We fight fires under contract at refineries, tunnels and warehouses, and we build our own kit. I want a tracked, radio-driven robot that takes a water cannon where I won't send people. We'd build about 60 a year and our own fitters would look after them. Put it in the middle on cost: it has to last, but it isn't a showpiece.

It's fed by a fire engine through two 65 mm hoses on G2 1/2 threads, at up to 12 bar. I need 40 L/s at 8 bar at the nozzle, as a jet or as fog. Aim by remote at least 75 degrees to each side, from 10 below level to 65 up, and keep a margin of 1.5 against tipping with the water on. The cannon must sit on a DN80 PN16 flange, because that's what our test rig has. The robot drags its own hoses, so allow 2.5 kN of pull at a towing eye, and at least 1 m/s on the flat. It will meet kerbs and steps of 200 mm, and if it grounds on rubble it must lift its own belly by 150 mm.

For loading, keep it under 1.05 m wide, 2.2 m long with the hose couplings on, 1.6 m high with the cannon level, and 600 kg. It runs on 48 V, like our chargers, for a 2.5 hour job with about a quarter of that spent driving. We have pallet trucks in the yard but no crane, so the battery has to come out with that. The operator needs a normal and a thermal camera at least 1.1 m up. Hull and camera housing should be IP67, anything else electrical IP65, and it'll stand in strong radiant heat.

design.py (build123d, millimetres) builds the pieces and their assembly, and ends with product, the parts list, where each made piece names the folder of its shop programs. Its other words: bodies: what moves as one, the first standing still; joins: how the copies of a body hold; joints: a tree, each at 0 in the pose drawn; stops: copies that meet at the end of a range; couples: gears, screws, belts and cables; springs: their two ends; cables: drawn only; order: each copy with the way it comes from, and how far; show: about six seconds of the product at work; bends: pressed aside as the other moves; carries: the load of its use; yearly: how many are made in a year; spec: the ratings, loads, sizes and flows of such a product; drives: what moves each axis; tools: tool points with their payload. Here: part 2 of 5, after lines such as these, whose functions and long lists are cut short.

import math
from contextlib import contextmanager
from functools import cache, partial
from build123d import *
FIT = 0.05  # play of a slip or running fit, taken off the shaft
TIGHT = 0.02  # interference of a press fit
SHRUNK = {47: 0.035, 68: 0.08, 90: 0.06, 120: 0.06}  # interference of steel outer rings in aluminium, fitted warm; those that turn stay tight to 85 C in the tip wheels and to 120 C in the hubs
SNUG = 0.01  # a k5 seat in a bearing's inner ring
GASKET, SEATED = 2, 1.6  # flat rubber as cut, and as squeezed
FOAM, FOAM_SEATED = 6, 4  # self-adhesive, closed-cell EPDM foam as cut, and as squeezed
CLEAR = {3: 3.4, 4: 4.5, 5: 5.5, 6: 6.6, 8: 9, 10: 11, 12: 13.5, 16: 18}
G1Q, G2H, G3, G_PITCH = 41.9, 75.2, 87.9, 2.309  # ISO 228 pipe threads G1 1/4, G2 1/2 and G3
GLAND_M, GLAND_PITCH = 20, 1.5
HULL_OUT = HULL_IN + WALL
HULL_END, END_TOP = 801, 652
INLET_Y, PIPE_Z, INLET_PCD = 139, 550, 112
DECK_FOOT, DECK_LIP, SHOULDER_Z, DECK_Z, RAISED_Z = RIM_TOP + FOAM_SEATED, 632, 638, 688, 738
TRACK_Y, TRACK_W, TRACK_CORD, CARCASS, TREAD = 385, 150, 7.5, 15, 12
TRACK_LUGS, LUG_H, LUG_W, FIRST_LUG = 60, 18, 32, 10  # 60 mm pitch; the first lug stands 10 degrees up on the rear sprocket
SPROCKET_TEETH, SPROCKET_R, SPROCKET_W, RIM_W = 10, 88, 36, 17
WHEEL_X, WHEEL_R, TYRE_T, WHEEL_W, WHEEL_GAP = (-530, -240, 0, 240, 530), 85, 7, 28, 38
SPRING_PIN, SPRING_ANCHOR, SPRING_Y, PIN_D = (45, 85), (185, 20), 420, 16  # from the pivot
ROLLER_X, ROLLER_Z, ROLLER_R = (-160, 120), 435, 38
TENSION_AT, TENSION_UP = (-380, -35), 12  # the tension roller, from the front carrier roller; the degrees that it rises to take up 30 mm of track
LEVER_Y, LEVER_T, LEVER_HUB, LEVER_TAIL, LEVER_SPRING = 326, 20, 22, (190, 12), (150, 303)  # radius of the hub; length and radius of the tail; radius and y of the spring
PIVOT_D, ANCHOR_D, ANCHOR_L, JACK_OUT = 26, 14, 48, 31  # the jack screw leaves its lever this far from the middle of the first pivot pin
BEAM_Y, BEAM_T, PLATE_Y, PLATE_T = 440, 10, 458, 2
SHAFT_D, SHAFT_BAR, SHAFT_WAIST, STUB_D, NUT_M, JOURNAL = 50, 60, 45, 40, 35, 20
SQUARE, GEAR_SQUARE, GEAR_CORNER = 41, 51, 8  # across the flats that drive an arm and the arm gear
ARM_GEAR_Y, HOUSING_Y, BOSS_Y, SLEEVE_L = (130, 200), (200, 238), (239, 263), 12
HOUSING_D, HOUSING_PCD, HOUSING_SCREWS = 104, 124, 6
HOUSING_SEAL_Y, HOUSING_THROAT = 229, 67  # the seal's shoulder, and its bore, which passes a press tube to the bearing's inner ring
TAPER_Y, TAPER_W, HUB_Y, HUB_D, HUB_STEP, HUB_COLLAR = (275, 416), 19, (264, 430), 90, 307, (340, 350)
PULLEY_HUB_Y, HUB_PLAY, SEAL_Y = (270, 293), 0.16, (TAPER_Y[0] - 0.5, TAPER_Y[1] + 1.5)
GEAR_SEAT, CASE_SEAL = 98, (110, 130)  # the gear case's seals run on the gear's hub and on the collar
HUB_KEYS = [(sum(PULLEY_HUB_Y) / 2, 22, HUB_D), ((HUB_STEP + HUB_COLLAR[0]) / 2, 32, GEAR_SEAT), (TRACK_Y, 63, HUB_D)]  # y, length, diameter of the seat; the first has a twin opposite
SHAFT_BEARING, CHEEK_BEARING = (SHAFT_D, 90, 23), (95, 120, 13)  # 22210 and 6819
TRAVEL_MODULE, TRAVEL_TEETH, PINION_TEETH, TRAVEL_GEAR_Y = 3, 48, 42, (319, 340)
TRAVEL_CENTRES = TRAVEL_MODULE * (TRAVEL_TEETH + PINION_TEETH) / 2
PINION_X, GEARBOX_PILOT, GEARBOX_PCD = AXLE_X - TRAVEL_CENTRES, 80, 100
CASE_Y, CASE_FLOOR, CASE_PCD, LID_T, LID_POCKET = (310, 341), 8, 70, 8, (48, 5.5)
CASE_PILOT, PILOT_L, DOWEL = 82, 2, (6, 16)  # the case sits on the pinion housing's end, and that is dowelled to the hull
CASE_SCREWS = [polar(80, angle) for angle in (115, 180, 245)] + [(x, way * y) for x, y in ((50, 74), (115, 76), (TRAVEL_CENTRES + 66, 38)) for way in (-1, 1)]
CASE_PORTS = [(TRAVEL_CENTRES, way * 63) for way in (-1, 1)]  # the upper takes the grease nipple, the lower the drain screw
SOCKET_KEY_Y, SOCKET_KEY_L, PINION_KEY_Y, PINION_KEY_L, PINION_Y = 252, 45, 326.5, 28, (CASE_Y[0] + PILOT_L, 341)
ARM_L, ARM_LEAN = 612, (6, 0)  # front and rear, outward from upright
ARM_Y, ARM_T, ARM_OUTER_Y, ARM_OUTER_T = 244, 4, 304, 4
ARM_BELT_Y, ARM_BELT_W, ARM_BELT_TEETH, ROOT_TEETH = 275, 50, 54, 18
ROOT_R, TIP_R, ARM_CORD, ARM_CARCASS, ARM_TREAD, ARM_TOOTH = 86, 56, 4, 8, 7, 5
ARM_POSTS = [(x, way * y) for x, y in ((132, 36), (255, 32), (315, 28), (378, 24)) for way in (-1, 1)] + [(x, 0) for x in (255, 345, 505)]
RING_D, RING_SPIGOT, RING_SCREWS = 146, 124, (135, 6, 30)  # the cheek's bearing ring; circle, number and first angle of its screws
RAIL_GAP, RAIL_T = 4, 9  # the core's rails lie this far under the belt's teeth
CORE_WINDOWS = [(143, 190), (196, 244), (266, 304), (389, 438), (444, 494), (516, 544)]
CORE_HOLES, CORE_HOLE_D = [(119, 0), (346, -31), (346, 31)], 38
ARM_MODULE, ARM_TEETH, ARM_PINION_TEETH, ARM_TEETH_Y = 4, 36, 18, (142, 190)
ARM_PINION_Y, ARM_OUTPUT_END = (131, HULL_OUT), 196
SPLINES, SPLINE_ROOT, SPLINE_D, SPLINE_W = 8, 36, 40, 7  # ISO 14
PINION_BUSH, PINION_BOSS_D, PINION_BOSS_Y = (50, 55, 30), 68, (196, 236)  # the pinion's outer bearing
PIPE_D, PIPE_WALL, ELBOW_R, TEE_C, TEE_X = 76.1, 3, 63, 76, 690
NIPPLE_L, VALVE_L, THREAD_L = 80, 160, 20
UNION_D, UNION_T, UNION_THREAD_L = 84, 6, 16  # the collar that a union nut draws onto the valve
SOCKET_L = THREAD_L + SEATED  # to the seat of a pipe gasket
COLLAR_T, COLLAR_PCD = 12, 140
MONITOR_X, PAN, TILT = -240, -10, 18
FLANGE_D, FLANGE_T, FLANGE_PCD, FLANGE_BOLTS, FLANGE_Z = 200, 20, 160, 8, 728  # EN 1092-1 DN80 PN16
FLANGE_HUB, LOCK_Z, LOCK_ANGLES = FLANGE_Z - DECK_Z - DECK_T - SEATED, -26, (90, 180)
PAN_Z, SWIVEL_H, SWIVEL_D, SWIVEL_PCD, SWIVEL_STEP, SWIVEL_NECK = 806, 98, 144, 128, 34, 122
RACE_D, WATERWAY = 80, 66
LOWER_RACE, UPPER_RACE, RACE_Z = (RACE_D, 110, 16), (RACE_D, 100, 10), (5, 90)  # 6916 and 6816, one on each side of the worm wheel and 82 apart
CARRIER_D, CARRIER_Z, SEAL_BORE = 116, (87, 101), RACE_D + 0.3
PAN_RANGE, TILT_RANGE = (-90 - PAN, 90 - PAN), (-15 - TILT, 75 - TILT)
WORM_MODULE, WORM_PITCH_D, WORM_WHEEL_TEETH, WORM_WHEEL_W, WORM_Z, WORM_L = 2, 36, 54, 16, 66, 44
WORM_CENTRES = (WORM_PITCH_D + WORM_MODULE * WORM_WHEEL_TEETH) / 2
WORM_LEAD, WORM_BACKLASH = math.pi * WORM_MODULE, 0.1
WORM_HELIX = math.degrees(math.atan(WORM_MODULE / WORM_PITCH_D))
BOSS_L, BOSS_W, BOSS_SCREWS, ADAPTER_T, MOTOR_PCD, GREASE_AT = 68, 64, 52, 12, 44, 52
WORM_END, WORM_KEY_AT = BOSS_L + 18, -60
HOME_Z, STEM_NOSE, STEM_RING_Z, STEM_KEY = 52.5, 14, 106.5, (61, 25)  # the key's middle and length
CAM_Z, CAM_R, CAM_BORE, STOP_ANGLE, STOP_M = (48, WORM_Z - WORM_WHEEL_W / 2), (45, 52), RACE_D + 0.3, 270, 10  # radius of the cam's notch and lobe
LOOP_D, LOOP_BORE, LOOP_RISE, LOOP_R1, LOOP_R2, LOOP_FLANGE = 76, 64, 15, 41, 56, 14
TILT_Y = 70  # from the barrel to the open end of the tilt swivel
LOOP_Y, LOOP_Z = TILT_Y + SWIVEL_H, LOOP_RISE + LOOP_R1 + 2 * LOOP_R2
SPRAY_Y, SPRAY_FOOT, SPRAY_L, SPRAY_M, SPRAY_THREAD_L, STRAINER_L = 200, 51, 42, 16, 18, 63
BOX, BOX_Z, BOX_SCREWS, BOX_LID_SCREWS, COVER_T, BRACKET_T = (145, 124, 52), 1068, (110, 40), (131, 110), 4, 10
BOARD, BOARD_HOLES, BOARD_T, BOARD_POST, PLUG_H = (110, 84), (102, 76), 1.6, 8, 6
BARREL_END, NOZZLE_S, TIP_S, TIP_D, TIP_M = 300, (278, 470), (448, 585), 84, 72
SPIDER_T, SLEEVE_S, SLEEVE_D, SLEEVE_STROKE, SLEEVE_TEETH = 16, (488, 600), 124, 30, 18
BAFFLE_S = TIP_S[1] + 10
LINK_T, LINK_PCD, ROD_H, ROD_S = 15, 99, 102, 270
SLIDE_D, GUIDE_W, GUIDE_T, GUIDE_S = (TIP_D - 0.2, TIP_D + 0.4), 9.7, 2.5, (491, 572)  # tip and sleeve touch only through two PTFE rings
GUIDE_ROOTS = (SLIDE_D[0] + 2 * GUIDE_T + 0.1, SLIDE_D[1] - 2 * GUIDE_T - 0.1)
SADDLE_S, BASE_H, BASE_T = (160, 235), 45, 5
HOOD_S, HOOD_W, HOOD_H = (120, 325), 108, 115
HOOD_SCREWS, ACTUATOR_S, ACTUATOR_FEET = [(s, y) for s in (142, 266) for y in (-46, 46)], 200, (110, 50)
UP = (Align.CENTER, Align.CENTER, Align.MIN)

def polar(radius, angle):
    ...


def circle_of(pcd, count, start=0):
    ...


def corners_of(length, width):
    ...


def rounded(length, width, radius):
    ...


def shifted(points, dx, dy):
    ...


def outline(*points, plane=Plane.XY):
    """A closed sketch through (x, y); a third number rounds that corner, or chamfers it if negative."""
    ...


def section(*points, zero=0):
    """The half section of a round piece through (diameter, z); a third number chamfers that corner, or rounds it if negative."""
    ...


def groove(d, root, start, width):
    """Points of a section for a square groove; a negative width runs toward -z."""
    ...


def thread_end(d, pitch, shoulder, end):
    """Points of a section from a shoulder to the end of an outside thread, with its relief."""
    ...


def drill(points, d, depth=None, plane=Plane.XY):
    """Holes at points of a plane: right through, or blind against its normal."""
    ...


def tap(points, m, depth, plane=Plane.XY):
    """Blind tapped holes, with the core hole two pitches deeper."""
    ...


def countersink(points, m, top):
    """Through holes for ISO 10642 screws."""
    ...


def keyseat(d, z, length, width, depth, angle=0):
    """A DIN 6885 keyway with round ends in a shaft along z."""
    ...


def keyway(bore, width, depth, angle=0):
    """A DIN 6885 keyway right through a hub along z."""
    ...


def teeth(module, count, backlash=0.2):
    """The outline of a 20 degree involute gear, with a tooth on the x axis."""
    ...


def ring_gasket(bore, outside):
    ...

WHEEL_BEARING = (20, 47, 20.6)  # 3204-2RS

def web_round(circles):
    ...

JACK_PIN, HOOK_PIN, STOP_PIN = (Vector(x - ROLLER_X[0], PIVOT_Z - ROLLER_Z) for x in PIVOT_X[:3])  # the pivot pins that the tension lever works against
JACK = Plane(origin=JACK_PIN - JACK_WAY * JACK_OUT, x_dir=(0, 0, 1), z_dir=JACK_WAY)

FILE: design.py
TAIL_ANGLE = TENSION_UP + math.degrees(math.atan2(STOP_PIN.Y, STOP_PIN.X) + math.asin((LEVER_HUB + PIVOT_D / 2) / STOP_PIN.length) - math.asin((LEVER_HUB - LEVER_TAIL[1]) / LEVER_TAIL[0]))
LEVER_ANCHOR = polar(LEVER_SPRING[0], TAIL_ANGLE)


def make_tension_lever():
    """Its spring lifts a roller under the track, which keeps 800 N in it and takes up what the road wheels let go. A jack screw in its leg keeps the track from pressing it back.."""
    leg = lambda back, aside, radius: (*tuple(JACK.from_local_coords((0, aside, -back)))[:2], radius)
    length = math.dist(TENSION_AT, tuple(JACK.origin)[:2])
    with BuildPart() as lever:
        with BuildSketch():
            add(web_round([(0, 0, 16), (*TENSION_AT, 20)]))
            add(web_round([(0, 0, LEVER_HUB), (*polar(LEVER_TAIL[0], TAIL_ANGLE), LEVER_TAIL[1])]))
            add(outline(leg(0, -15, 3), leg(0, 15, 3), leg(length, 15, 0), leg(length, -15, 0)))
            add(outline(leg(20, -7, 1.5), leg(20, 7, 1.5), leg(110, 7, 1.5), leg(110, -7, 1.5)), mode=Mode.SUBTRACT)
        extrude(amount=LEVER_T / 2, both=True)
        drill([(0, 0)], 23)
        drill([TENSION_AT], JOURNAL)
        drill([LEVER_ANCHOR], PIN_D)
        drill([(0, 0)], 10, 20, JACK)
    return lever.part


ROLLER_W = WHEEL_GAP + 2 * WHEEL_W
ROLLER_Y = (TRACK_Y - ROLLER_W / 2 - 0.3, TRACK_Y + ROLLER_W / 2 + 0.3)
ROLLER_JOURNAL = [(19.8, ROLLER_Y[0]), *groove(19.8, 19, ROLLER_Y[1], 1.3), (19.8, ROLLER_Y[1] + 5, 1), (0, ROLLER_Y[1] + 5)]


def roller_axle(*shoulder):
    with BuildPart() as axle:
        revolve(section((0, HULL_OUT), (28, HULL_OUT, 0.5), (28, HULL_OUT + 35), (24, HULL_OUT + 70), *shoulder, *ROLLER_JOURNAL, zero=HULL_OUT), Axis.Z)
        tap([(0, 0)], 12, 24, -Plane.XY)
    return axle.part


def make_roller_axle():
    return roller_axle((24, ROLLER_Y[0], 0.5))


def make_lever_axle():
    """Carries the tension lever, and beside it the front carrier roller.."""
    shoulder = LEVER_Y - LEVER_T / 2 - 1.7
    return roller_axle((24, shoulder, 0.5), (JOURNAL - FIT, shoulder), (JOURNAL - FIT, ROLLER_Y[0] - 1))


def make_tension_pin():
    """z = 0 is the lever's inner face.."""
    foot, seat = LEVER_Y - LEVER_T / 2, JOURNAL + 2 * TIGHT
    with BuildPart() as pin:
        revolve(section((0, foot - 4), (seat, foot - 4, 0.8), *groove(seat, 19, foot - 1.4, 1.3), (seat, foot + LEVER_T), (24, foot + LEVER_T), (24, ROLLER_Y[0]), *ROLLER_JOURNAL, zero=foot), Axis.Z)
    return pin.part


def make_top_roller():
    d, end = 2 * ROLLER_R, ROLLER_W / 2
    with BuildPart() as roller:
        revolve(section((20, -end, 0.5), (d, -end, 2), *groove(d, d - 2 * LUG_H - 4, -WHEEL_GAP / 2, WHEEL_GAP), (d, end, 2), (20, end, 0.5)), Axis.Z)
    return roller.part


# ---------------------------------------------------------------- axles and travel drive

NUT_Y = TAPER_Y[1] + SLEEVE_L
SHAFT_COLLARS = (HOUSING_Y[0] - 42, ARM_GEAR_Y[0] - 10)  # where the full bar begins, under the encoder and under the gear


def make_cross_shaft():
    def end(collar):
        return [(SHAFT_WAIST, collar - 15), (SHAFT_BAR, collar), (SHAFT_BAR, HOUSING_Y[0], 0.5), (SHAFT_D + SNUG, HOUSING_Y[0]), (SHAFT_D + SNUG, BOSS_Y[1] - 0.5, 2), (STUB_D, BOSS_Y[1] - 0.5), (STUB_D, NUT_Y - 3, 1),
                *thread_end(NUT_M, 1.5, NUT_Y - 3, NUT_Y + 9.5), (JOURNAL - FIT, NUT_Y + 9.5), (JOURNAL - FIT, BEAM_Y + BEAM_T, 1), (0, BEAM_Y + BEAM_T)]
    with BuildPart() as shaft:
        revolve(section(*[(p[0], -p[1], *p[2:]) for p in end(SHAFT_COLLARS[0])[::-1]], *end(SHAFT_COLLARS[1])), Axis.Z)
        with BuildSketch(Plane.XY.offset(BOSS_Y[0]), Plane.XY.offset(-BOSS_Y[1])):
            Circle(SHAFT_BAR)
            Rectangle(SQUARE - FIT, SQUARE - FIT, mode=Mode.SUBTRACT)
        extrude(amount=BOSS_Y[1] - BOSS_Y[0], mode=Mode.SUBTRACT)
        with BuildSketch(Plane.XY.offset(ARM_GEAR_Y[0])):
            Circle(SHAFT_BAR)
            Rectangle(GEAR_SQUARE - FIT, GEAR_SQUARE - FIT, mode=Mode.SUBTRACT)
        extrude(amount=ARM_GEAR_Y[1] - ARM_GEAR_Y[0], mode=Mode.SUBTRACT)
    return shaft.part


def make_bearing_housing():
    """The bearing goes in from the inner end."""
    (start, end), seat, width = HOUSING_Y, SHAFT_BEARING[1] - SHRUNK[90], SHAFT_BEARING[2]
    with BuildPart() as housing:
        revolve(section((seat, start, 1), (HOUSING_D - FIT, start, 1), (HOUSING_D - FIT, HULL_OUT), (142, HULL_OUT, 0.5), (142, end, 1), (72, end, 1), (72, HOUSING_SEAL_Y),
                        (HOUSING_THROAT, HOUSING_SEAL_Y), (HOUSING_THROAT, start + width + 2), (82, start + width + 2), (82, start + width), (seat, start + width), zero=start), Axis.Z)
        drill(circle_of(HOUSING_PCD, HOUSING_SCREWS, 30), 8)
    return housing.part


def arm_gear_blank():
    (start, end), blank = ARM_GEAR_Y, ARM_MODULE * (ARM_TEETH + 2)
    with BuildPart() as gear:
        revolve(section((GEAR_SQUARE - 1, start, 1.5), (80, start, 1), (80, ARM_TEETH_Y[0]), (blank, ARM_TEETH_Y[0]), (blank, ARM_TEETH_Y[1]), (80, ARM_TEETH_Y[1]), (80, end - 2, 1), (62, end - 2), (62, end), (GEAR_SQUARE - 1, end), zero=start), Axis.Z)
    return gear.part


def make_arm_gear():
    length = ARM_GEAR_Y[1] - ARM_GEAR_Y[0]
    with BuildPart() as gear:
        add(arm_gear_blank())
        extrude(teeth(ARM_MODULE, ARM_TEETH), length, mode=Mode.INTERSECT)
        extrude(rounded(GEAR_SQUARE, GEAR_SQUARE, GEAR_CORNER), length, mode=Mode.SUBTRACT)
        drill(circle_of(102, 10), 20)
    return gear.part


def make_arm_pinion():
    """Splined to the reducer at one end."""
    (start, end), blank, face = ARM_PINION_Y, ARM_MODULE * (ARM_PINION_TEETH + 2), (ARM_TEETH_Y[0] - 2, ARM_TEETH_Y[1] + 2)
    journal, shoulder = PINION_BUSH[0] - FIT, PINION_BOSS_Y[0] - 0.5
    with BuildPart() as pinion:
        revolve(section((SPLINE_ROOT, start, 1), (60, start, 1), (60, face[0]), (blank, face[0]), (blank, face[1]), (60, face[1]), (60, shoulder, 0.5), (journal, shoulder), (journal, end, 1), (SPLINE_ROOT, end, 0.5), zero=start), Axis.Z)
        extrude(teeth(ARM_MODULE, ARM_PINION_TEETH), end - start, mode=Mode.INTERSECT)
        for k in range(SPLINES):
            keyway(SPLINE_D, SPLINE_W, 0.2, 360 * k / SPLINES)
    return pinion.part


def make_pinion_boss():
    """Welded through the hull's side, then bored in line with the seat of the reducer.."""
    length = PINION_BOSS_Y[1] - PINION_BOSS_Y[0]
    with BuildPart() as boss:
        revolve(section((PINION_BUSH[1], 0), (PINION_BOSS_D, 0, 0.5), (PINION_BOSS_D, length, 0.5), (PINION_BUSH[1], length, 1)), Axis.Z)
    return boss.part


def make_seal_sleeve():
    with BuildPart() as sleeve:
        revolve(section((STUB_D + FIT, 0, 0.5), (50, 0, 1), (50, SLEEVE_L, 1), (STUB_D + FIT, SLEEVE_L, 0.5)), Axis.Z)
    return sleeve.part


def make_cone_spacer():
    """Faced to leave the taper bearings 0.05 of play once the shaft nut is tight.."""
    length = TAPER_Y[1] - TAPER_Y[0] - 2 * TAPER_W
    with BuildPart() as spacer:
        revolve(section((STUB_D + 0.4, 0), (47, 0), (47, length), (STUB_D + 0.4, length)), Axis.Z)
    return spacer.part


def make_track_hub():
    """Runs on the cross shaft and carries the arm belt's pulley, the bearing of the arm's cheek, the travel gear and the sprocket.."""
    start, end = HUB_Y
    d, seat, cup, clip = HUB_D - HUB_PLAY, GEAR_SEAT - FIT, 68 - SHRUNK[68], TRACK_Y + SPROCKET_W / 2 + RIM_W
    race, collar = CHEEK_BEARING[0] + SNUG, CASE_SEAL[0]
    with BuildPart() as hub:
        revolve(section((72, start, 0.5), (d, start, 1), *groove(d, 86.5, PULLEY_HUB_Y[0] - 3.15, 3.15), (d, PULLEY_HUB_Y[1]), (race, PULLEY_HUB_Y[1], 0.5), (race, HUB_STEP), (seat, HUB_STEP, 0.3),
                        (seat, HUB_COLLAR[0]), (collar, HUB_COLLAR[0]), (collar, HUB_COLLAR[1], 1),
                        (d, HUB_COLLAR[1]), *groove(d, 86.5, clip, 3.15), (d, end, 0.5), (72, end, 0.5), (72, SEAL_Y[1]), (cup, SEAL_Y[1], 0.5), (cup, TAPER_Y[1] - TAPER_W), (62, TAPER_Y[1] - TAPER_W),
                        (62, TAPER_Y[0] + TAPER_W), (cup, TAPER_Y[0] + TAPER_W), (cup, SEAL_Y[0], 0.5), (72, SEAL_Y[0]), zero=start), Axis.Z)
        for (y, length, on), angle in zip(HUB_KEYS + HUB_KEYS[:1], (0, 0, 0, 180)):
            keyseat(on, y - start, length, 10, 5, angle)
    return hub.part


def sprocket_pocket():
    return outline((SPROCKET_R - LUG_H - 2, -9.5, 6.5), (SPROCKET_R + 4, -20), (SPROCKET_R + 4, 20), (SPROCKET_R - LUG_H - 2, 9.5, 6.5))


def make_sprocket():
    """Its pockets take the belt's drive lugs.."""
    pocket = sprocket_pocket()
    with BuildPart() as sprocket:
        Cylinder(SPROCKET_R, SPROCKET_W, align=UP)
        with BuildSketch():
            with PolarLocations(0, SPROCKET_TEETH):
                add(pocket)
        extrude(amount=SPROCKET_W, mode=Mode.SUBTRACT)
        drill([(0, 0)], HUB_D)
        keyway(HUB_D, 10, 3.3)
    return sprocket.part


def make_sprocket_rim():
    """One on each side of the sprocket carries the belt and guides its lugs.."""
    with BuildPart() as rim:
        revolve(section((HUB_D, 0, 0.5), (2 * SPROCKET_R, 0, 2), (2 * SPROCKET_R, RIM_W, 2), (HUB_D, RIM_W, 0.5)), Axis.Z)
        drill(circle_of(136, SPROCKET_TEETH), 20)  # mud leaves the pockets here
        keyway(HUB_D, 10, 3.3)
    return rim.part


def make_travel_gear():
    blank = TRAVEL_MODULE * (TRAVEL_TEETH + 2)
    with BuildPart() as gear:
        revolve(section((GEAR_SEAT, HUB_STEP, 0.3), (103, HUB_STEP), (103, HUB_STEP + 1), (CASE_SEAL[0], HUB_STEP + 1, 1), (CASE_SEAL[0], TRAVEL_GEAR_Y[0]), (blank, TRAVEL_GEAR_Y[0]), (blank, TRAVEL_GEAR_Y[1]), (GEAR_SEAT, TRAVEL_GEAR_Y[1], 0.5), zero=HUB_STEP), Axis.Z)
        extrude(teeth(TRAVEL_MODULE, TRAVEL_TEETH), TRAVEL_GEAR_Y[1] - HUB_STEP, mode=Mode.INTERSECT)
        keyway(GEAR_SEAT, 10, 3.3)
    return gear.part


def make_travel_pinion():
    (start, end), blank = PINION_Y, TRAVEL_MODULE * (PINION_TEETH + 2)
    with BuildPart() as pinion:
        revolve(section((30, start, 0.5), (38, start), (38, start + 1), (46, start + 1), (46, TRAVEL_GEAR_Y[0]), (blank, TRAVEL_GEAR_Y[0]), (blank, TRAVEL_GEAR_Y[1]),
                        (44, TRAVEL_GEAR_Y[1]), (44, end), (30, end, 0.5), zero=start), Axis.Z)
        extrude(teeth(TRAVEL_MODULE, PINION_TEETH), end - start, mode=Mode.INTERSECT)
        for angle in (0, 180):
            keyway(30, 8, 3.3, angle)
        drill(circle_of(76, 6, 30), 28)
    return pinion.part


SOCKET_Y, SOCKET_DEPTH, PINION_BEARING_Y = HULL_OUT + 2, 52, PINION_Y[0] - 13


def make_pinion_shaft():
    """Plugs onto the travel gearbox and reaches past the arm.."""
    with BuildPart() as shaft:
        revolve(section((25, SOCKET_Y, 0.5), (42, SOCKET_Y, 1), (42, PINION_BEARING_Y - 5, 1), (37, PINION_BEARING_Y - 5), (37, PINION_BEARING_Y), (30 + SNUG, PINION_BEARING_Y),
                        *groove(30 + SNUG, 28.6, PINION_Y[1], 1.6), (30 + SNUG, PINION_Y[1] + 4, 0.5), (0, PINION_Y[1] + 4), (0, SOCKET_Y + SOCKET_DEPTH), (25, SOCKET_Y + SOCKET_DEPTH), zero=SOCKET_Y), Axis.Z)
        for angle in (0, 180):
            keyseat(30, PINION_KEY_Y - SOCKET_Y, PINION_KEY_L, 8, 4, angle)
        Box(25 / 2 + 3.3, 8 + FIT, SOCKET_DEPTH - 4, align=(Align.MIN, Align.CENTER, Align.MIN), mode=Mode.SUBTRACT)
    return shaft.part


def make_pinion_housing():
    end = PINION_Y[0]
    with BuildPart() as housing:
        revolve(section((46, HULL_OUT, 0.5), (122, HULL_OUT, 0.5), (122, HOUSING_Y[1], 1), (64, HOUSING_Y[1]), (64, end - 7), (CASE_PILOT - FIT, end - 7), (CASE_PILOT - FIT, end, 0.5), (55 - TIGHT, end, 0.5), (55 - TIGHT, PINION_BEARING_Y), (46, PINION_BEARING_Y), zero=HULL_OUT), Axis.Z)
        drill(circle_of(GEARBOX_PCD, 4, 45), CLEAR[10], HOUSING_Y[1] - HULL_OUT, Plane.XY.offset(HOUSING_Y[1] - HULL_OUT))
        drill(circle_of(CASE_PCD, 4), 5, 7, Plane.XY.offset(end - HULL_OUT))
        drill(circle_of(GEARBOX_PCD, 2, 90), DOWEL[0])
    return housing.part


def case_outline():
    """Round the travel gear at the origin and its pinion on the x axis."""
    with BuildSketch() as sketch:
        add(web_round([(0, 0, 85), (TRAVEL_CENTRES, 0, 83)]))
    return sketch.sketch


def make_gear_case():
    """Packed with grease, and closed by a lip seal on each side of the gear and by the pinion's sealed bearing.."""
    depth = CASE_Y[1] - CASE_Y[0]
    with BuildPart() as case:
        extrude(case_outline(), depth)
        with BuildSketch(Plane.XY.offset(CASE_FLOOR)) as room:
            Circle(76)
            with Locations((TRAVEL_CENTRES, 0)):
                Circle(70)
            fillet(room.vertices().filter_by_position(Axis.X, 1, TRAVEL_CENTRES), 2)
        extrude(amount=depth, mode=Mode.SUBTRACT)
        drill([(0, 0)], CASE_SEAL[1])
        drill([(TRAVEL_CENTRES, 0)], CASE_PILOT, PILOT_L, Plane.XY.offset(PILOT_L))
        drill([(TRAVEL_CENTRES, 0)], 48)
        with Locations(*[(x + TRAVEL_CENTRES, y, CASE_FLOOR) for x, y in circle_of(CASE_PCD, 4)]):
            CounterSinkHole(CLEAR[5] / 2, 11.4 / 2, CASE_FLOOR, 90)
        tap(CASE_SCREWS, 4, 10, Plane.XY.offset(depth))
    return case.part


def make_gear_case_lid():
    with BuildPart() as lid:
        extrude(case_outline(), LID_T)
        drill([(0, 0)], CASE_SEAL[1])
        drill([(TRAVEL_CENTRES, 0)], *LID_POCKET, Plane.XY.offset(LID_POCKET[1]))
        countersink(CASE_SCREWS, 4, LID_T)
        drill(CASE_PORTS, 6)
    return lid.part


# ---------------------------------------------------------------- arms

def arm_outline(root):
    """An arm plate along x, slimmer than its belt between the wheels, with the radius root round the shaft."""
    with BuildSketch() as sketch:
        add(outline((0, -64), (ARM_L, -33), (ARM_L, 33), (0, 64)))
        with Locations((ARM_L, 0)):
            Circle(TIP_R + ARM_CARCASS - 1)
        Circle(root)
        fillet([v for v in sketch.vertices() if abs(v.Y) > 1], 12)
        with Locations((ARM_L, 0)):
            SlotOverall(23, CLEAR[10], mode=Mode.SUBTRACT)  # the belt is tensioned here
    return sketch.sketch


def make_arm_plate():
    with BuildPart() as plate:
        extrude(arm_outline(ROOT_R + ARM_CARCASS - 2), ARM_T)
        drill([(0, 0)], 76.3)
        drill(ARM_POSTS, 6)
    return plate.part


def make_arm_cheek():
    """Borne on the hub, it makes a box with the plate and the core, which takes the side loads of the tip."""
    with BuildPart() as cheek:
        extrude(arm_outline(RING_D / 2 + 3), ARM_OUTER_T)
        drill([(0, 0)], RING_SPIGOT + 0.3)
        drill(ARM_POSTS, CLEAR[6])
        countersink(circle_of(*RING_SCREWS), 4, ARM_OUTER_T)
    return cheek.part


RING_Y = HUB_STEP - CHEEK_BEARING[2]


def make_cheek_ring():
    """Holds the cheek's bearing.."""
    bore, end = CHEEK_BEARING[1] - SHRUNK[120], ARM_OUTER_Y + ARM_OUTER_T
    with BuildPart() as ring:
        revolve(section((bore, RING_Y, 0.5), (RING_D, RING_Y, 0.5), (RING_D, ARM_OUTER_Y), (RING_SPIGOT, ARM_OUTER_Y), (RING_SPIGOT, end, 0.5), (bore, end), zero=RING_Y), Axis.Z)
        drill(circle_of(*RING_SCREWS), 4)
    return ring.part


CORE_T, POST_HOLE = ARM_OUTER_Y - ARM_Y - ARM_T, 11.6


def rail(x):
    """Half the width of the arm's core."""
    return ROOT_R + (TIP_R - ROOT_R) * x / ARM_L - ARM_TOOTH - RAIL_GAP


def make_arm_core():
    """Clamped between plate and cheek."""
    inside = lambda x, way: (x, way * (rail(x) - RAIL_T), 8.5)
    with BuildPart() as core:
        with BuildSketch() as body:
            add(outline((0, -rail(0)), (ARM_L - 20, -rail(ARM_L - 20)), (ARM_L - 20, rail(ARM_L - 20)), (0, rail(0))))
            Circle(ROOT_R + 9, mode=Mode.SUBTRACT)
            with Locations((ARM_L - 6, 0)):  # room for the tip wheel, slid right in
                Circle(TIP_R - 2, mode=Mode.SUBTRACT)
            fillet(body.vertices(), 3)
        extrude(amount=CORE_T)
        for start, end in CORE_WINDOWS:
            extrude(outline(inside(start, -1), inside(end, -1), inside(end, 1), inside(start, 1)), CORE_T, mode=Mode.SUBTRACT)
        drill(CORE_HOLES, CORE_HOLE_D)
        drill(ARM_POSTS, POST_HOLE)
    return core.part


def make_arm_boss():
    length = BOSS_Y[1] - BOSS_Y[0]
    with BuildPart() as boss:
        revolve(section((0, 0), (76, 0, 0.5), (76, length, 1), (0, length)), Axis.Z)
        Box(SQUARE, SQUARE, length, align=UP, mode=Mode.SUBTRACT)
    return boss.part


PULLEY_Y = (ARM_BELT_Y - ARM_BELT_W / 2, ARM_OUTER_Y - 1)
PULLEY_HOLES, PULLEY_HOLE_D = circle_of(122, 12, 15), 22


def make_root_pulley():
    (start, end), flange, rim = PULLEY_Y, PULLEY_Y[0] + ARM_BELT_W + 0.5, RING_D + 2
    with BuildPart() as pulley:
        revolve(section((rim, start, 1), (2 * ROOT_R, start, 1), (2 * ROOT_R, flange), (2 * ROOT_R + 12, flange), (2 * ROOT_R + 12, end), (rim, end), (rim, PULLEY_HUB_Y[1]),
                        (HUB_D, PULLEY_HUB_Y[1], 0.5), (HUB_D, PULLEY_HUB_Y[0], 0.5), (rim, PULLEY_HUB_Y[0]), zero=start), Axis.Z)
        drill(circle_of(2 * ROOT_R + 2, ROOT_TEETH), 16, flange - start, -Plane.XY)
        drill(PULLEY_HOLES, PULLEY_HOLE_D)
        for angle in (0, 180):
            keyway(HUB_D, 10, 3.3, angle)
    return pulley.part


TIP_BEARING_Y = ARM_BELT_Y - WHEEL_BEARING[2] / 2


def make_tip_axle():
    start, clip = ARM_Y + ARM_T, TIP_BEARING_Y + WHEEL_BEARING[2]
    with BuildPart() as axle:
        revolve(section((0, start), (28, start, 0.5), (28, TIP_BEARING_Y, 0.5), (20, TIP_BEARING_Y), *groove(20, 19, clip, 1.3), (20, ARM_OUTER_Y, 0.5), (0, ARM_OUTER_Y), zero=start), Axis.Z)
        tap([(0, 0)], 10, 18, -Plane.XY)
        tap([(0, 0)], 10, 18, Plane.XY.offset(ARM_OUTER_Y - start))
    return axle.part


def make_tip_wheel():
    d, end, seat, bore = 2 * (TIP_R - ARM_TOOTH), ARM_BELT_W / 2, WHEEL_BEARING[2] / 2, WHEEL_BEARING[1] - SHRUNK[47]
    with BuildPart() as wheel:
        revolve(section((40, -seat - 3), (d - 12, -seat - 3), (d - 12, -end), (d, -end, 1.5), (d, end, 1.5), (d - 12, end), (d - 12, seat + 5), (bore, seat + 5, 0.5),
                        *groove(bore, 49.5, seat + 1.85, -1.85), (bore, -seat), (40, -seat)), Axis.Z)
    return wheel.part


# ---------------------------------------------------------------- pipes

PIPE_BORE = PIPE_D - 2 * PIPE_WALL
INLET_L = HULL_END - TEE_X - ELBOW_R
VALVE_X = MONITOR_X + ELBOW_R + NIPPLE_L + SEATED + VALVE_L / 2
PIPE_X = (VALVE_X + VALVE_L / 2 + SEATED + NIPPLE_L, TEE_X - TEE_C)


def make_inlet_flange():
    with BuildPart() as flange:
        revolve(section((G2H, 0), (130, 0, 0.5), (130, 14, 1), (90, 14), (90, 30), (PIPE_D, INLET_L - 6), (PIPE_D, INLET_L), (WATERWAY, INLET_L), (WATERWAY, SOCKET_L), *groove(G2H, G2H + 1, SOCKET_L, -5)[1:]), Axis.Z)
        drill(circle_of(INLET_PCD, 4, 45), 8)
    return flange.part


def make_main_pipe():
    with BuildPart() as pipe:
        Cylinder(PIPE_D / 2, PIPE_X[1] - PIPE_X[0], align=UP)
        drill([(0, 0)], PIPE_BORE)
    return pipe.part


def threaded_pipe(length):
    """A DN65 pipe with a G2 1/2 thread on its end."""
    revolve(section((WATERWAY, 0), (PIPE_D, 0), (PIPE_D, length - THREAD_L - 6), *thread_end(G2H, G_PITCH, length - THREAD_L - 6, length), (WATERWAY, length)), Axis.Z)


def make_valve_nipple():
    """The tail of a flat-faced union, which seals at any angle.."""
    with BuildPart() as nipple:
        revolve(section((PIPE_BORE, 0), (PIPE_D, 0), (PIPE_D, NIPPLE_L - UNION_T), (UNION_D, NIPPLE_L - UNION_T), (UNION_D, NIPPLE_L, 0.5), (PIPE_BORE, NIPPLE_L)), Axis.Z)
    return nipple.part


RISER_Z = PIPE_Z + ELBOW_R


def make_riser():
    with BuildPart() as riser:
        revolve(section((PIPE_BORE, RISER_Z), (PIPE_D, RISER_Z), (PIPE_D, RISER_Z + 15), (G3 + 1.1, RISER_Z + 35), (G3 + 1.1, DECK_Z + 1), *thread_end(G3, G_PITCH, DECK_Z + 1, FLANGE_Z), (PIPE_BORE, FLANGE_Z), zero=RISER_Z), Axis.Z)
    return riser.part


def make_riser_collar():
    with BuildPart() as collar:
        Cylinder(80, COLLAR_T, align=UP)
        drill([(0, 0)], G3 + 1.5)
        drill(circle_of(COLLAR_PCD, 4, 45), 8)
    return collar.part


def make_deck_flange():
    hub = FLANGE_HUB
    with BuildPart() as flange:
        revolve(section((G3, 0), (FLANGE_D, 0, 1), (FLANGE_D, -FLANGE_T, 1), (114, -FLANGE_T), (114, -hub, 1), (G3 + 2.1, -hub), (G3 + 2.1, 4 - hub), (G3, 4 - hub)), Axis.Z)
        drill(circle_of(FLANGE_PCD, FLANGE_BOLTS, 22.5), 16)
        for angle in LOCK_ANGLES:
            drill([(0, 0)], 8, 16, Plane(origin=(*polar(57, angle), LOCK_Z), z_dir=(*polar(1, angle), 0)))
    return flange.part


def make_flange_gasket():
    """Covers the end of the riser too, so that its thread stays dry.."""
    return ring_gasket(76, 140)


def make_riser_gasket():
    """Is stretched over the riser's thread into its relief.."""
    return ring_gasket(G3 - 3.5, 112)


def make_pipe_gasket():
    return ring_gasket(WATERWAY, 75)


def make_union_gasket():
    return ring_gasket(PIPE_BORE, UNION_D)


# ---------------------------------------------------------------- monitor

def make_monitor_flange():
    with BuildPart() as flange:
        revolve(section((WATERWAY, 0), (FLANGE_D, 0, 1), (FLANGE_D, FLANGE_T, 1), (92.2, FLANGE_T), (92.2, FLANGE_T - 6), (WATERWAY, FLANGE_T - 6)), Axis.Z)
        drill(circle_of(FLANGE_PCD, FLANGE_BOLTS, 22.5), CLEAR[16])
    return flange.part


RACE_CLIP = RACE_Z[0] + LOWER_RACE[2]


def stem(*foot):
    """The inner tube of a swivel, z = 0 at the open end of its housing."""
    clip, upper, end = WORM_Z + WORM_WHEEL_W / 2, RACE_Z[1] + UPPER_RACE[2], SWIVEL_H + STEM_NOSE
    revolve(section(*foot, (88, RACE_Z[0] - 2), (88, RACE_Z[0]), (RACE_D + SNUG, RACE_Z[0]), (RACE_D + SNUG, RACE_CLIP), (RACE_D - FIT, RACE_CLIP + 1), *groove(RACE_D - FIT, 76.5, clip, 2.65),
                    (RACE_D - FIT, RACE_Z[1] - 1), (RACE_D + SNUG, RACE_Z[1]), (RACE_D + SNUG, upper), (RACE_D - FIT, upper + 1),
                    *groove(RACE_D - FIT, 74.4, STEM_RING_Z - 2.4, 4.8), (RACE_D - FIT, end, 1), (WATERWAY, end)), Axis.Z)
    keyseat(RACE_D, *STEM_KEY, 6, 3.5, 180)


def make_pan_stem():
    foot = FLANGE_Z + SEATED + FLANGE_T - 6 - PAN_Z
    with BuildPart() as part:
        stem((WATERWAY, foot), (92, foot, 0.5), (92, RACE_Z[0] - 2))
    return part.part


def make_tilt_stem():
    foot = ELBOW_R - TILT_Y
    with BuildPart() as part:
        stem((WATERWAY, foot), (PIPE_D, foot), (PIPE_D, foot + 3), (92, 0), (92, RACE_Z[0] - 2))
    return part.part


def boss_end(way):
    return Plane(origin=(WORM_CENTRES, way * BOSS_L, WORM_Z), x_dir=(1, 0, 0), z_dir=(0, way, 0))


def swivel_outline():
    with BuildSketch() as sketch:
        Circle(SWIVEL_D / 2)
        Rectangle(WORM_CENTRES + BOSS_W / 2, 2 * BOSS_L, align=(Align.MIN, Align.CENTER))
        fillet(sketch.vertices().filter_by_position(Axis.X, 1, WORM_CENTRES), 12)
    return sketch.sketch


def swivel_bore():
    """Shoulder, seat of the lower race, snap ring groove, the room of cam and worm wheel, and the seat of the carrier.."""
    seat, room = LOWER_RACE[1], CARRIER_D - 2
    return [(102, 0), (102, RACE_Z[0]), (seat, RACE_Z[0]), *groove(seat, seat + 3, RACE_CLIP, 2.6), (seat, SWIVEL_STEP + 4), (room, SWIVEL_STEP + 6), (room, CARRIER_Z[0]), (CARRIER_D, CARRIER_Z[0]), (CARRIER_D, SWIVEL_H - 0.5), (CARRIER_D + 1, SWIVEL_H)]


STOP_SEAT = Plane(origin=(*polar(SWIVEL_D / 2 - 1, STOP_ANGLE), HOME_Z), z_dir=(*polar(1, STOP_ANGLE), 0))

def make_swivel_housing():
    """Holds two ball races, the cam, the worm wheel, and in its boss the worm, which lies along y."""
    with BuildPart() as housing:
        extrude(Pos(0, 0, SWIVEL_STEP) * swivel_outline(), SWIVEL_H - SWIVEL_STEP)
        Cylinder(SWIVEL_NECK / 2, SWIVEL_STEP, align=UP)
        revolve(section((0, 0), *swivel_bore(), (0, SWIVEL_H)), Axis.Z, mode=Mode.SUBTRACT)
        tap(circle_of(SWIVEL_PCD, 4, 45), 6, 14, Plane.XY.offset(SWIVEL_H))
        drill([(0, 0)], 42 - TIGHT, plane=boss_end(1))
        for way in (-1, 1):
            tap(corners_of(BOSS_SCREWS, BOSS_SCREWS), 5, 11, boss_end(way))
        for y in (-GREASE_AT, GREASE_AT):
            drill([(y, WORM_Z)], 6, BOSS_W / 2, Plane.YZ.offset(WORM_CENTRES + BOSS_W / 2))  # grease nipples
        drill([(0, HOME_Z)], 8, 20, Plane(origin=(-SWIVEL_D / 2, 0, 0), x_dir=(0, -1, 0), z_dir=(-1, 0, 0)))  # home switch
        drill([(0, 0)], 17, 2, STOP_SEAT.offset(2))  # stop screw
        drill([(0, 0)], STOP_M, 20, STOP_SEAT)
    return housing.part


def make_race_carrier():
    """Holds the upper race over the worm wheel, and centres the loop on the housing.."""
    (start, end), seat = CARRIER_Z, UPPER_RACE[1] - 2 * TIGHT
    with BuildPart() as carrier:
        revolve(section((95, start), (CARRIER_D - FIT, start, 0.3), (CARRIER_D - FIT, end - 0.1, 0.5), (seat, end - 0.1, 0.5), (seat, RACE_Z[1]), (95, RACE_Z[1]), zero=start), Axis.Z)
    return carrier.part


def stop_cam(low, high):
    """Keyed to the stem. The ends of its lobe meet the stop screw at the ends of the range, and the home switch sees the lobe on one side of home and the notch on the other.."""
    ends = (STOP_ANGLE + low, STOP_ANGLE + high)
    with BuildPart() as cam:
        with BuildSketch():
            Circle(CAM_R[1])
            add(outline((0, 0), *[polar(2 * CAM_R[1], ends[0] + (high - low) * k / 3) for k in range(4)]), mode=Mode.SUBTRACT)
            for angle in ends:
                Rectangle(2 * CAM_R[1], STOP_M + 2 * FIT, angle, align=(Align.MIN, Align.CENTER), mode=Mode.SUBTRACT)
            Circle(CAM_R[0])
        extrude(amount=CAM_Z[1] - CAM_Z[0])
        drill([(0, 0)], CAM_BORE)
        keyway(RACE_D, 6, 2.8, 180)
    return cam.part


def make_pan_cam():
    return stop_cam(*PAN_RANGE)


def make_tilt_cam():
    return stop_cam(*TILT_RANGE)


def make_wheel_spacer():
    with BuildPart() as spacer:
        length = CAM_Z[0] - RACE_CLIP
        revolve(section((RACE_D + 0.1, 0), (86, 0), (86, length), (RACE_D + 0.1, length)), Axis.Z)
    return spacer.part


def make_worm_wheel():  # hobbed straight across, without a throat
    twist = math.degrees(WORM_WHEEL_W * math.tan(math.radians(WORM_HELIX)) / (WORM_MODULE * WORM_WHEEL_TEETH / 2))
    face = Pos(0, 0, -WORM_WHEEL_W / 2) * Rot(0, 0, -twist / 2) * teeth(WORM_MODULE, WORM_WHEEL_TEETH, WORM_BACKLASH).face()
    with BuildPart() as wheel:
        add(Solid.extrude_linear_with_rotation(face, (0, 0, -WORM_WHEEL_W / 2), (0, 0, WORM_WHEEL_W), twist))
        drill([(0, 0)], RACE_D)
        keyway(RACE_D, 6, 2.8, 180)
    return wheel.part


WORM_ROOT, WORM_TIP = WORM_PITCH_D - 2.5 * WORM_MODULE, WORM_PITCH_D + 2 * WORM_MODULE
WORM_FLOOR = WORM_LEAD / 2 - 2.5 * WORM_MODULE * math.tan(math.radians(20))  # width of the groove at its root


def worm_blank():
    seat, d, socket = BOSS_L - 12, 20 + SNUG, 24 - BOSS_L
    return section((12, -BOSS_L - 2, 0.5), (d, -BOSS_L - 2, 0.5), (d, -seat), (26, -seat), (26, -WORM_L / 2), (WORM_TIP, -WORM_L / 2), (WORM_TIP, WORM_L / 2), (26, WORM_L / 2), (26, seat), (d, seat),
                   (d, BOSS_L + 1, 0.5), (14, BOSS_L + 1), (14, WORM_END, 0.5), (0, WORM_END), (0, socket + 2), (11.7, socket + 2), (11.7, socket), (12, socket))


def make_worm():
    """Single start, right hand, self-locking."""
    flare = (WORM_TIP + 1 - WORM_ROOT) / 2 * math.tan(math.radians(20))
    gap = outline((WORM_ROOT / 2, -WORM_FLOOR / 2), (WORM_TIP / 2 + 0.5, -WORM_FLOOR / 2 - flare), (WORM_TIP / 2 + 0.5, WORM_FLOOR / 2 + flare), (WORM_ROOT / 2, WORM_FLOOR / 2), plane=Plane.XZ)
    turn = sweep(gap, Helix(WORM_LEAD, WORM_LEAD, WORM_PITCH_D / 2), is_frenet=True)
    with BuildPart() as worm:
        revolve(worm_blank(), Axis.Z)
        for k in range(-5, 5):
            add(Pos(0, 0, k * WORM_LEAD) * turn, mode=Mode.SUBTRACT)
        tap([(0, 0)], 8, 15, Plane.XY.offset(WORM_END))
        with Locations((0, 0, WORM_KEY_AT)):
            Box(12 / 2 + 1.8, 4 + FIT, 22, align=(Align.MIN, Align.CENTER, Align.CENTER), mode=Mode.SUBTRACT)
    return worm.part


def boss_plate():
    return rounded(BOSS_W, BOSS_W, 4)


def make_motor_adapter():
    with BuildPart() as adapter:
        extrude(boss_plate(), ADAPTER_T)
        drill([(0, 0)], 32.1)
        drill(corners_of(BOSS_SCREWS, BOSS_SCREWS) + circle_of(MOTOR_PCD, 4), CLEAR[5])
        drill(circle_of(MOTOR_PCD, 4), 9.5, 5.5, -Plane.XY)
    return adapter.part


def make_worm_cap():
    with BuildPart() as cap:
        extrude(boss_plate(), COVER_T)
        drill([(0, 0)], 30)
        drill(corners_of(BOSS_SCREWS, BOSS_SCREWS), CLEAR[5])
    return cap.part


COVER_L, COVER_FLANGE, HUMP, HUMP_Z, SHELL = 144, 6, (40, 92), (62, 132), 3
COVER_SCREWS, ADAPTER_SCREWS = corners_of(BOSS_SCREWS, BOSS_SCREWS)[::3], corners_of(BOSS_SCREWS, BOSS_SCREWS)[1:3]
COVER_GLANDS = (Plane(origin=(0, 52, HUMP_Z[1])), Plane(origin=(-HUMP[0] / 2, 66, 90), z_dir=(-1, 0, 0)))


def make_motor_cover():
    """A can over the gear motor, with a room for its plug on the side toward +y. Two corners clear the screws that hold the motor, so it comes off alone."""
    half = BOSS_W / 2
    with BuildPart() as cover:
        extrude(outline((-half, -half, 4), (half, -half, -18.5), (half, half, 4), (-half, half, -18.5)), COVER_FLANGE)
        revolve(section((0, 0), (63, 0), (63, COVER_L, -5), (0, COVER_L)), Axis.Z)
        for wall, mode in ((0, Mode.ADD), (SHELL, Mode.SUBTRACT)):
            low, high, out = HUMP_Z[0] + wall, HUMP_Z[1] - wall, HUMP[1] - wall
            extrude(outline((0, low), (out, low, 8 - wall), (out, high, 8 - wall), (0, high), plane=Plane.YZ), HUMP[0] / 2 - wall, both=True, mode=mode)
        drill([(0, 0)], 57.5, COVER_L - SHELL, -Plane.XY)
        drill(COVER_SCREWS, CLEAR[5])
        for plane in COVER_GLANDS:
            drill([(0, 0)], GLAND_M + 0.5, SHELL, plane)
    return cover.part


def loop_line():
    """The middle of the waterway from the pan swivel at the origin to the tilt swivel, in the plane x = 0."""
    low, far = LOOP_RISE + LOOP_R1, LOOP_Y + LOOP_RISE + 3
    with BuildLine(Plane.YZ) as line:
        Line((0, 0), (0, LOOP_RISE))
        RadiusArc((0, LOOP_RISE), (-LOOP_R1, low), -LOOP_R1)
        Line((-LOOP_R1, low), (-far, low))
        ThreePointArc((-far, low), (-far - LOOP_R2, low + LOOP_R2), (-far, LOOP_Z))
        Line((-far, LOOP_Z), (-LOOP_Y, LOOP_Z))
    return line.wire()


LOOP_PILOT = CARRIER_Z[1] - SWIVEL_H
LOOP_ENDS = (Plane.XY, Plane(origin=(0, -LOOP_Y, LOOP_Z), x_dir=(1, 0, 0), z_dir=(0, -1, 0)))


def loop_body(stock=0):
    """The outside of the loop as cast, parted at x = 0, with stock on the faces of its flanges."""
    r, lean = SWIVEL_D / 2, math.tan(math.radians(2)) * SWIVEL_D / 2
    with BuildPart() as body:
        sweep(Face(Wire.make_circle(LOOP_D / 2)), loop_line())
        for plane in LOOP_ENDS:
            draft = outline((-r - 1, -stock), (0, -stock - lean * bool(stock)), (r + 1, -stock), (r + 1, LOOP_FLANGE + 0.5), (0, LOOP_FLANGE + 0.5 + lean), (-r - 1, LOOP_FLANGE + 0.5), plane=Plane.XZ)
            add(plane * (extrude(draft, r + 1, both=True, mode=Mode.PRIVATE) & Solid.make_cylinder(r, 60, Plane.XY.offset(-20))))
            add(plane * revolve(section((0, 5), (96, 5), (96, LOOP_FLANGE + 4), (LOOP_D - 6, LOOP_FLANGE + 12), (0, LOOP_FLANGE + 12)), Axis.Z, mode=Mode.PRIVATE))
        add(Solid.make_cone(17, 14, 27, Plane(origin=(0, -SPRAY_Y, LOOP_Z + SPRAY_FOOT - 27))))  # boss of the cooling spray
    return body.part


def make_monitor_loop():
    with BuildPart() as loop:
        add(loop_body())
        sweep(Face(Wire.make_circle(LOOP_BORE / 2)), loop_line(), mode=Mode.SUBTRACT)
        for plane in LOOP_ENDS:
            add(plane * revolve(section((0, 0), (CARRIER_D, 0), (CARRIER_D, LOOP_PILOT), (SEAL_BORE, LOOP_PILOT, 1), (SEAL_BORE, LOOP_RISE), (0, LOOP_RISE)), Axis.Z, mode=Mode.PRIVATE), mode=Mode.SUBTRACT)
            drill(circle_of(SWIVEL_PCD, 4, 45), CLEAR[6], LOOP_FLANGE, plane.offset(LOOP_FLANGE))
            drill(circle_of(SWIVEL_PCD, 4, 45), 12, 5, plane.offset(LOOP_FLANGE + 5))
        drill([(0, -SPRAY_Y)], SPRAY_M, 31, Plane.XY.offset(LOOP_Z + SPRAY_FOOT))
    return loop.part


def make_spray_tube():
    with BuildPart() as tube:
        ends = (-SPRAY_THREAD_L, SPRAY_L + SPRAY_THREAD_L)
        revolve(section((8, ends[0]), *thread_end(SPRAY_M, 1.5, 0, ends[0])[::-1], (20, 0, 0.5), (20, SPRAY_L, 0.5), *thread_end(SPRAY_M, 1.5, SPRAY_L, ends[1]), (8, ends[1])), Axis.Z)
    return tube.part


SPRAY_D, SPRAY_H, SPRAY_BORE_L = (34, 54), 104, 99
SPRAY_JETS, SPRAY_JET_Z, SPRAY_DIP = 4, 85, 35  # the nozzles stand in the flare of the cap, and point this far under level
SPRAY_SEATS = [Plane(origin=(*polar(sum(SPRAY_D) / 4, angle), SPRAY_JET_Z), z_dir=(*polar(1, angle), -math.tan(math.radians(SPRAY_DIP)))) for angle in range(45, 360, 360 // SPRAY_JETS)]


def make_spray_head():
    """Its four full-cone nozzles reach from straight down to above level: an umbrella of 20 L/min over monitor, deck, mast and tracks."""
    stalk, cap = SPRAY_D
    rise = (cap - stalk) / 4 / math.tan(math.radians(SPRAY_DIP))
    with BuildPart() as head:
        revolve(section((SPRAY_M, 0), (stalk, 0, 2), (stalk, SPRAY_JET_Z - rise), (cap, SPRAY_JET_Z + rise), (cap, SPRAY_H, 2), (0, SPRAY_H), (0, SPRAY_BORE_L), (14.5, SPRAY_BORE_L), (14.5, SPRAY_THREAD_L + 3), (SPRAY_M, SPRAY_THREAD_L + 3)), Axis.Z)
        for seat in SPRAY_SEATS:
            drill([(0, 0)], 6, 7, seat)
            drill([(0, 0)], 5, 20, seat)
    return head.part


def make_box_bracket():
    """Stands between the pan motor's adapter and cover and carries the control box; x is the monitor's y."""
    motor, high, half = PAN_Z + WORM_Z, BOX[0], BOSS_W / 2 + 3
    with BuildPart() as bracket:
        extrude(outline((WORM_CENTRES - half, motor - half, 7), (WORM_CENTRES + half, motor - half, 7), (WORM_CENTRES + half, motor + 70, 20), (40, BOX_Z - 10, 20), (40, BOX_Z + high / 2 - 5, 8),
                        (-40, BOX_Z + high / 2 - 5, 8), (-40, BOX_Z - high / 2 - 10, 20), (WORM_CENTRES - half, motor + 45, 20)), BRACKET_T)
        drill([(WORM_CENTRES, motor)], 57)
        drill(shifted(corners_of(BOSS_SCREWS, BOSS_SCREWS), WORM_CENTRES, motor) + shifted(corners_of(*BOX_SCREWS[::-1]), 0, BOX_Z), CLEAR[5])
    return bracket.part


BOX_FLOOR, BOX_WALL, BOX_GLAND_Z = 10, 5, 36
BOX_GLANDS = [Plane(origin=(-BOX[0] / 2, y, BOX_GLAND_Z), z_dir=(-1, 0, 0)) for y in (-30, 0, 30)]
SWITCH_GLANDS = [Plane(origin=(x, BOX[1] / 2, BOX_GLAND_Z), z_dir=(0, 1, 0)) for x in (-25, 25)]


def make_control_box():
    """x is up, z points to the rear."""
    high, wide, deep = BOX
    with BuildPart() as box:
        extrude(rounded(high, wide, 7), deep)
        with BuildSketch(Plane.XY.offset(BOX_FLOOR)) as room:
            Rectangle(high - 2 * BOX_WALL, wide - 2 * BOX_WALL)
            with Locations(*corners_of(high - 2 * BOX_WALL, wide - 2 * BOX_WALL)):
                Circle(11, mode=Mode.SUBTRACT)
            fillet(room.vertices(), 6.5)
        extrude(amount=deep, mode=Mode.SUBTRACT)
        tap(corners_of(*BOX_LID_SCREWS), 4, 10, Plane.XY.offset(deep))
        tap(corners_of(*BOARD_HOLES), 3, 6.5, Plane.XY.offset(BOX_FLOOR))
        tap(corners_of(*BOX_SCREWS), 5, 7.5, -Plane.XY)
        for plane in BOX_GLANDS + SWITCH_GLANDS:
            drill([(0, 0)], GLAND_M if plane in BOX_GLANDS else 12, BOX_WALL, plane)
    return box.part


BOX_LID_GLAND, BOX_LID_TOP = (-26, 0), BOX[2] + FOAM_SEATED + COVER_T


def make_box_lid():
    with BuildPart() as lid:
        extrude(rounded(*BOX[:2], 7), COVER_T)
        drill(corners_of(*BOX_LID_SCREWS), CLEAR[4])
        drill([BOX_LID_GLAND], GLAND_M)
    return lid.part


def make_box_gasket():
    with BuildPart() as gasket:
        with BuildSketch():
            add(rounded(*BOX[:2], 7))
            Rectangle(BOX[0] - 16, BOX[1] - 16, mode=Mode.SUBTRACT)
            with Locations(*corners_of(BOX[0] - 20, BOX[1] - 20)):
                Circle(8)
        extrude(amount=FOAM)
        drill(corners_of(*BOX_LID_SCREWS), 8.2)
    return gasket.part


def make_driver_board():
    """Microcontroller, CAN and three motor bridges."""
    with BuildPart() as board:
        Box(*BOARD, BOARD_T, align=UP)
        drill(corners_of(*BOARD_HOLES), 3.2)
    return board.part


# ---------------------------------------------------------------- barrel and nozzle

def make_barrel():
    with BuildPart() as barrel:
        threaded_pipe(BARREL_END - ELBOW_R)
    return barrel.part


def make_saddle():
    with BuildPart() as saddle:
        extrude(outline((-30, 14), (30, 14), (30, BASE_H), (-30, BASE_H)), BASE_T)
        drill([(0, 0)], PIPE_D + 0.2)
    return saddle.part


def make_actuator_base():
    """x runs along the barrel."""
    with BuildPart() as base:
        extrude(outline(*[(s, y, 10) for s, y in ((HOOD_S[0], -HOOD_W / 2), (NOZZLE_S[0] - 2, -HOOD_W / 2), (NOZZLE_S[0] - 2, HOOD_W / 2), (HOOD_S[0], HOOD_W / 2))]), BASE_T)
        drill(HOOD_SCREWS, CLEAR[4])
        drill([(HOOD_S[0] + 9, 0), (NOZZLE_S[0] - 10, 0)], 6)  # drains of the hood
        drill(shifted(corners_of(*ACTUATOR_FEET), ACTUATOR_S, 0), 5)
    return base.part


HOOD_GLAND = Plane(origin=(262, HOOD_W / 2, 50), x_dir=(1, 0, 0), z_dir=(0, 1, 0))


def make_actuator_hood():
    """x runs along the barrel, z = 0 lies on the base."""
    def shell(wall, below):
        side = outline((HOOD_S[0] + wall, below), (HOOD_S[1] - 45 - 2 * wall, below), (HOOD_S[1] - wall, 22 + wall, 14 - wall), (HOOD_S[1] - wall, 80, 14 - wall), (HOOD_S[1] - 24 - wall, HOOD_H - wall, 20 - wall), (HOOD_S[0] + wall, HOOD_H - wall, 20 - wall), plane=Plane.XZ)
        with BuildPart() as body:
            extrude(side, HOOD_W / 2 - wall, both=True)
            fillet([e for e in body.edges() if abs(abs(e.center().Y) - HOOD_W / 2 + wall) < 0.01 and e.center().Z > 1], 10 - wall)
        return body.part
    with BuildPart() as hood:
        add(shell(0, 0))
        add(shell(SHELL, 0) & Solid.make_box(400, 200, 200, Plane(origin=(0, -100, 3))), mode=Mode.SUBTRACT)
        extrude(outline(*[(s, y, 7) for s, y in ((HOOD_S[0] + 3, 3 - HOOD_W / 2), (NOZZLE_S[0] - 5, 3 - HOOD_W / 2), (NOZZLE_S[0] - 5, HOOD_W / 2 - 3), (HOOD_S[0] + 3, HOOD_W / 2 - 3))]), 3, mode=Mode.SUBTRACT)
        with Locations(*HOOD_SCREWS):
            Cylinder(6, 18, align=UP)
        drill(HOOD_SCREWS, 3.3, 15, -Plane.XY)
        drill([(0, ROD_H - BASE_H - BASE_T)], 23, 10, Plane.YZ.offset(HOOD_S[1] + 1))
        drill([(0, 0)], GLAND_M + 0.5, SHELL, HOOD_GLAND)
    return hood.part


def make_tip_gasket():
    return ring_gasket(TIP_M, TIP_D - 2)


def make_nozzle_body():
    """Screws onto the barrel's G2 1/2 thread."""
    start, end = NOZZLE_S
    seat, spider = BARREL_END + SEATED, TIP_S[0] - SPIDER_T
    with BuildPart() as body:
        revolve(section((G2H, start), (100, start, 2), *groove(100, 96, start + 22, 4), *groove(100, 96, start + 44, 4), (100, start + 68), (TIP_D, start + 90), (TIP_D, end, 1), (TIP_M, end), *groove(TIP_M, TIP_M + 1, TIP_S[0] + 4, -4)[:3],
                        (70, TIP_S[0]), (70, spider), (62, spider), (62, seat), (G2H + 1, seat), (G2H + 1, seat - 5), (G2H, seat - 5), zero=start), Axis.Z)
    return body.part


def make_spider():
    """Holds the baffle in the middle of the stream and straightens it.."""
    with BuildPart() as spider:
        Cylinder(35 - FIT, SPIDER_T, align=UP)
        with BuildSketch() as windows:
            Circle(31)
            Circle(10, mode=Mode.SUBTRACT)
            with PolarLocations(0, 3):
                Rectangle(40, 5, align=(Align.MIN, Align.CENTER), mode=Mode.SUBTRACT)
            fillet(windows.vertices(), 4.5)
        extrude(amount=SPIDER_T, mode=Mode.SUBTRACT)
        drill([(0, 0)], 10)
    return spider.part


TIP_RING_S = 548


def make_nozzle_tip():
    (start, end), shoulder, d = TIP_S, NOZZLE_S[1] + SEATED, SLIDE_D[0]
    with BuildPart() as tip:
        revolve(section((62, start), *thread_end(TIP_M, 1.5, shoulder, start)[::-1], (d, shoulder, 0.5), *groove(d, 78.4, TIP_RING_S - 2.4, 4.8), *groove(d, GUIDE_ROOTS[1], GUIDE_S[1], GUIDE_W),
                        (d, end, 1), (76, end), (66, end - 3), (62, end - 7), zero=start), Axis.Z)
    return tip.part


def make_baffle():
    """With the tip it leaves a ring of 1,040 mm2, 60 degrees off the axis: 40 L/s at 8 bar."""
    (start, mouth), face = TIP_S, BAFFLE_S
    with BuildPart() as baffle:
        revolve(section((0, start - SPIDER_T), *thread_end(10, 1.5, start, start - SPIDER_T)[::-1], (16, start), (16, mouth - 22), (44, mouth - 1.7), (72, mouth + 4), (72, face, 1), (0, face), zero=start), Axis.Z)
        drill(circle_of(44, 2), 5, 4, Plane.XY.offset(face - start))  # for a pin spanner
    return baffle.part


def make_pattern_sleeve():
    """Drawn back, its teeth break the water into a 120 degree fog; pushed out, its bore gathers a jet."""
    start, end = SLEEVE_S
    with BuildPart() as sleeve:
        revolve(section((SLIDE_D[1], start, 0.5), (110, start), (SLEEVE_D, start + 29), *groove(SLEEVE_D, SLEEVE_D - 4, start + 54, 4), *groove(SLEEVE_D, SLEEVE_D - 4, start + 69, 4), (SLEEVE_D, end - 20), (116, end), (106, end), (106, end - 8),
                        (SLIDE_D[1], end - 14.5), *groove(SLIDE_D[1], GUIDE_ROOTS[0], GUIDE_S[0] + GUIDE_W, -GUIDE_W), zero=start), Axis.Z)
        with BuildSketch(Plane.XY.offset(end - start - 7)):
            with PolarLocations(55, SLEEVE_TEETH):
                Rectangle(20, 10)
        extrude(amount=7, mode=Mode.SUBTRACT)
        tap(circle_of(LINK_PCD, 4, 45), 5, 11, -Plane.XY)
    return sleeve.part


def make_sleeve_link():
    with BuildPart() as link:
        extrude(web_round([(0, 0, 55), (ROD_H, 0, 12)]), LINK_T)
        drill([(0, 0)], TIP_D + 1)
        drill([(ROD_H, 0)], CLEAR[8])
        drill(circle_of(LINK_PCD, 4, 45), CLEAR[5])
    return link.part


def make_push_rod():
    length = SLEEVE_S[0] - LINK_T - ROD_S
    with BuildPart() as rod:
        revolve(section((0, -12), *thread_end(8, 1.25, 0, -12)[::-1], (22, 0, 1), (22, length, 1), (0, length)), Axis.Z)
        tap([(0, 0)], 8, 15, Plane.XY.offset(length))
    return rod.part


# ---------------------------------------------------------------- standard parts

CAP_HEAD = {3: 5.5, 4: 7, 5: 8.5, 6: 10, 8: 13, 10: 16, 12: 18}
BUTTON_HEAD = {4: 7.6, 5: 9.5, 6: 10.5, 8: 14, 10: 17.5}
HEXAGON = {8: (13, 5.3, 6.8), 10: (16, 6.4, 8.4), 12: (18, 7.5, 10.8), 16: (24, 10, 14.8)}  # across flats, head, nut
SOCKET = {3: 2.5, 4: 3, 5: 4, 6: 5, 8: 6, 10: 8, 12: 10}


def hexagon(flats, start, height, mode=Mode.ADD):
    with BuildSketch(Plane.XY.offset(start)) as sketch:
        RegularPolygon(flats / 2, 6, major_radius=False)
    extrude(sketch.sketch, height, mode=mode)


def shank(m, length):
    return (0, -length), (m, -length, 0.1 * m), (m, 0)


def make_ring(bore, outside, height, inner=0, outer=0):
    with BuildPart() as ring:
        revolve(section((bore, 0, inner), (outside, 0, outer), (outside, height, outer), (bore, height, inner)), Axis.Z)
    return ring.part


def make_cap_screw(m, length):
    with BuildPart() as screw:
        revolve(section(*shank(m, length), (CAP_HEAD[m], 0), (CAP_HEAD[m], m, 0.1 * m), (0, m)), Axis.Z)
        hexagon(SOCKET[m], m, -0.55 * m, Mode.SUBTRACT)
    return screw.part
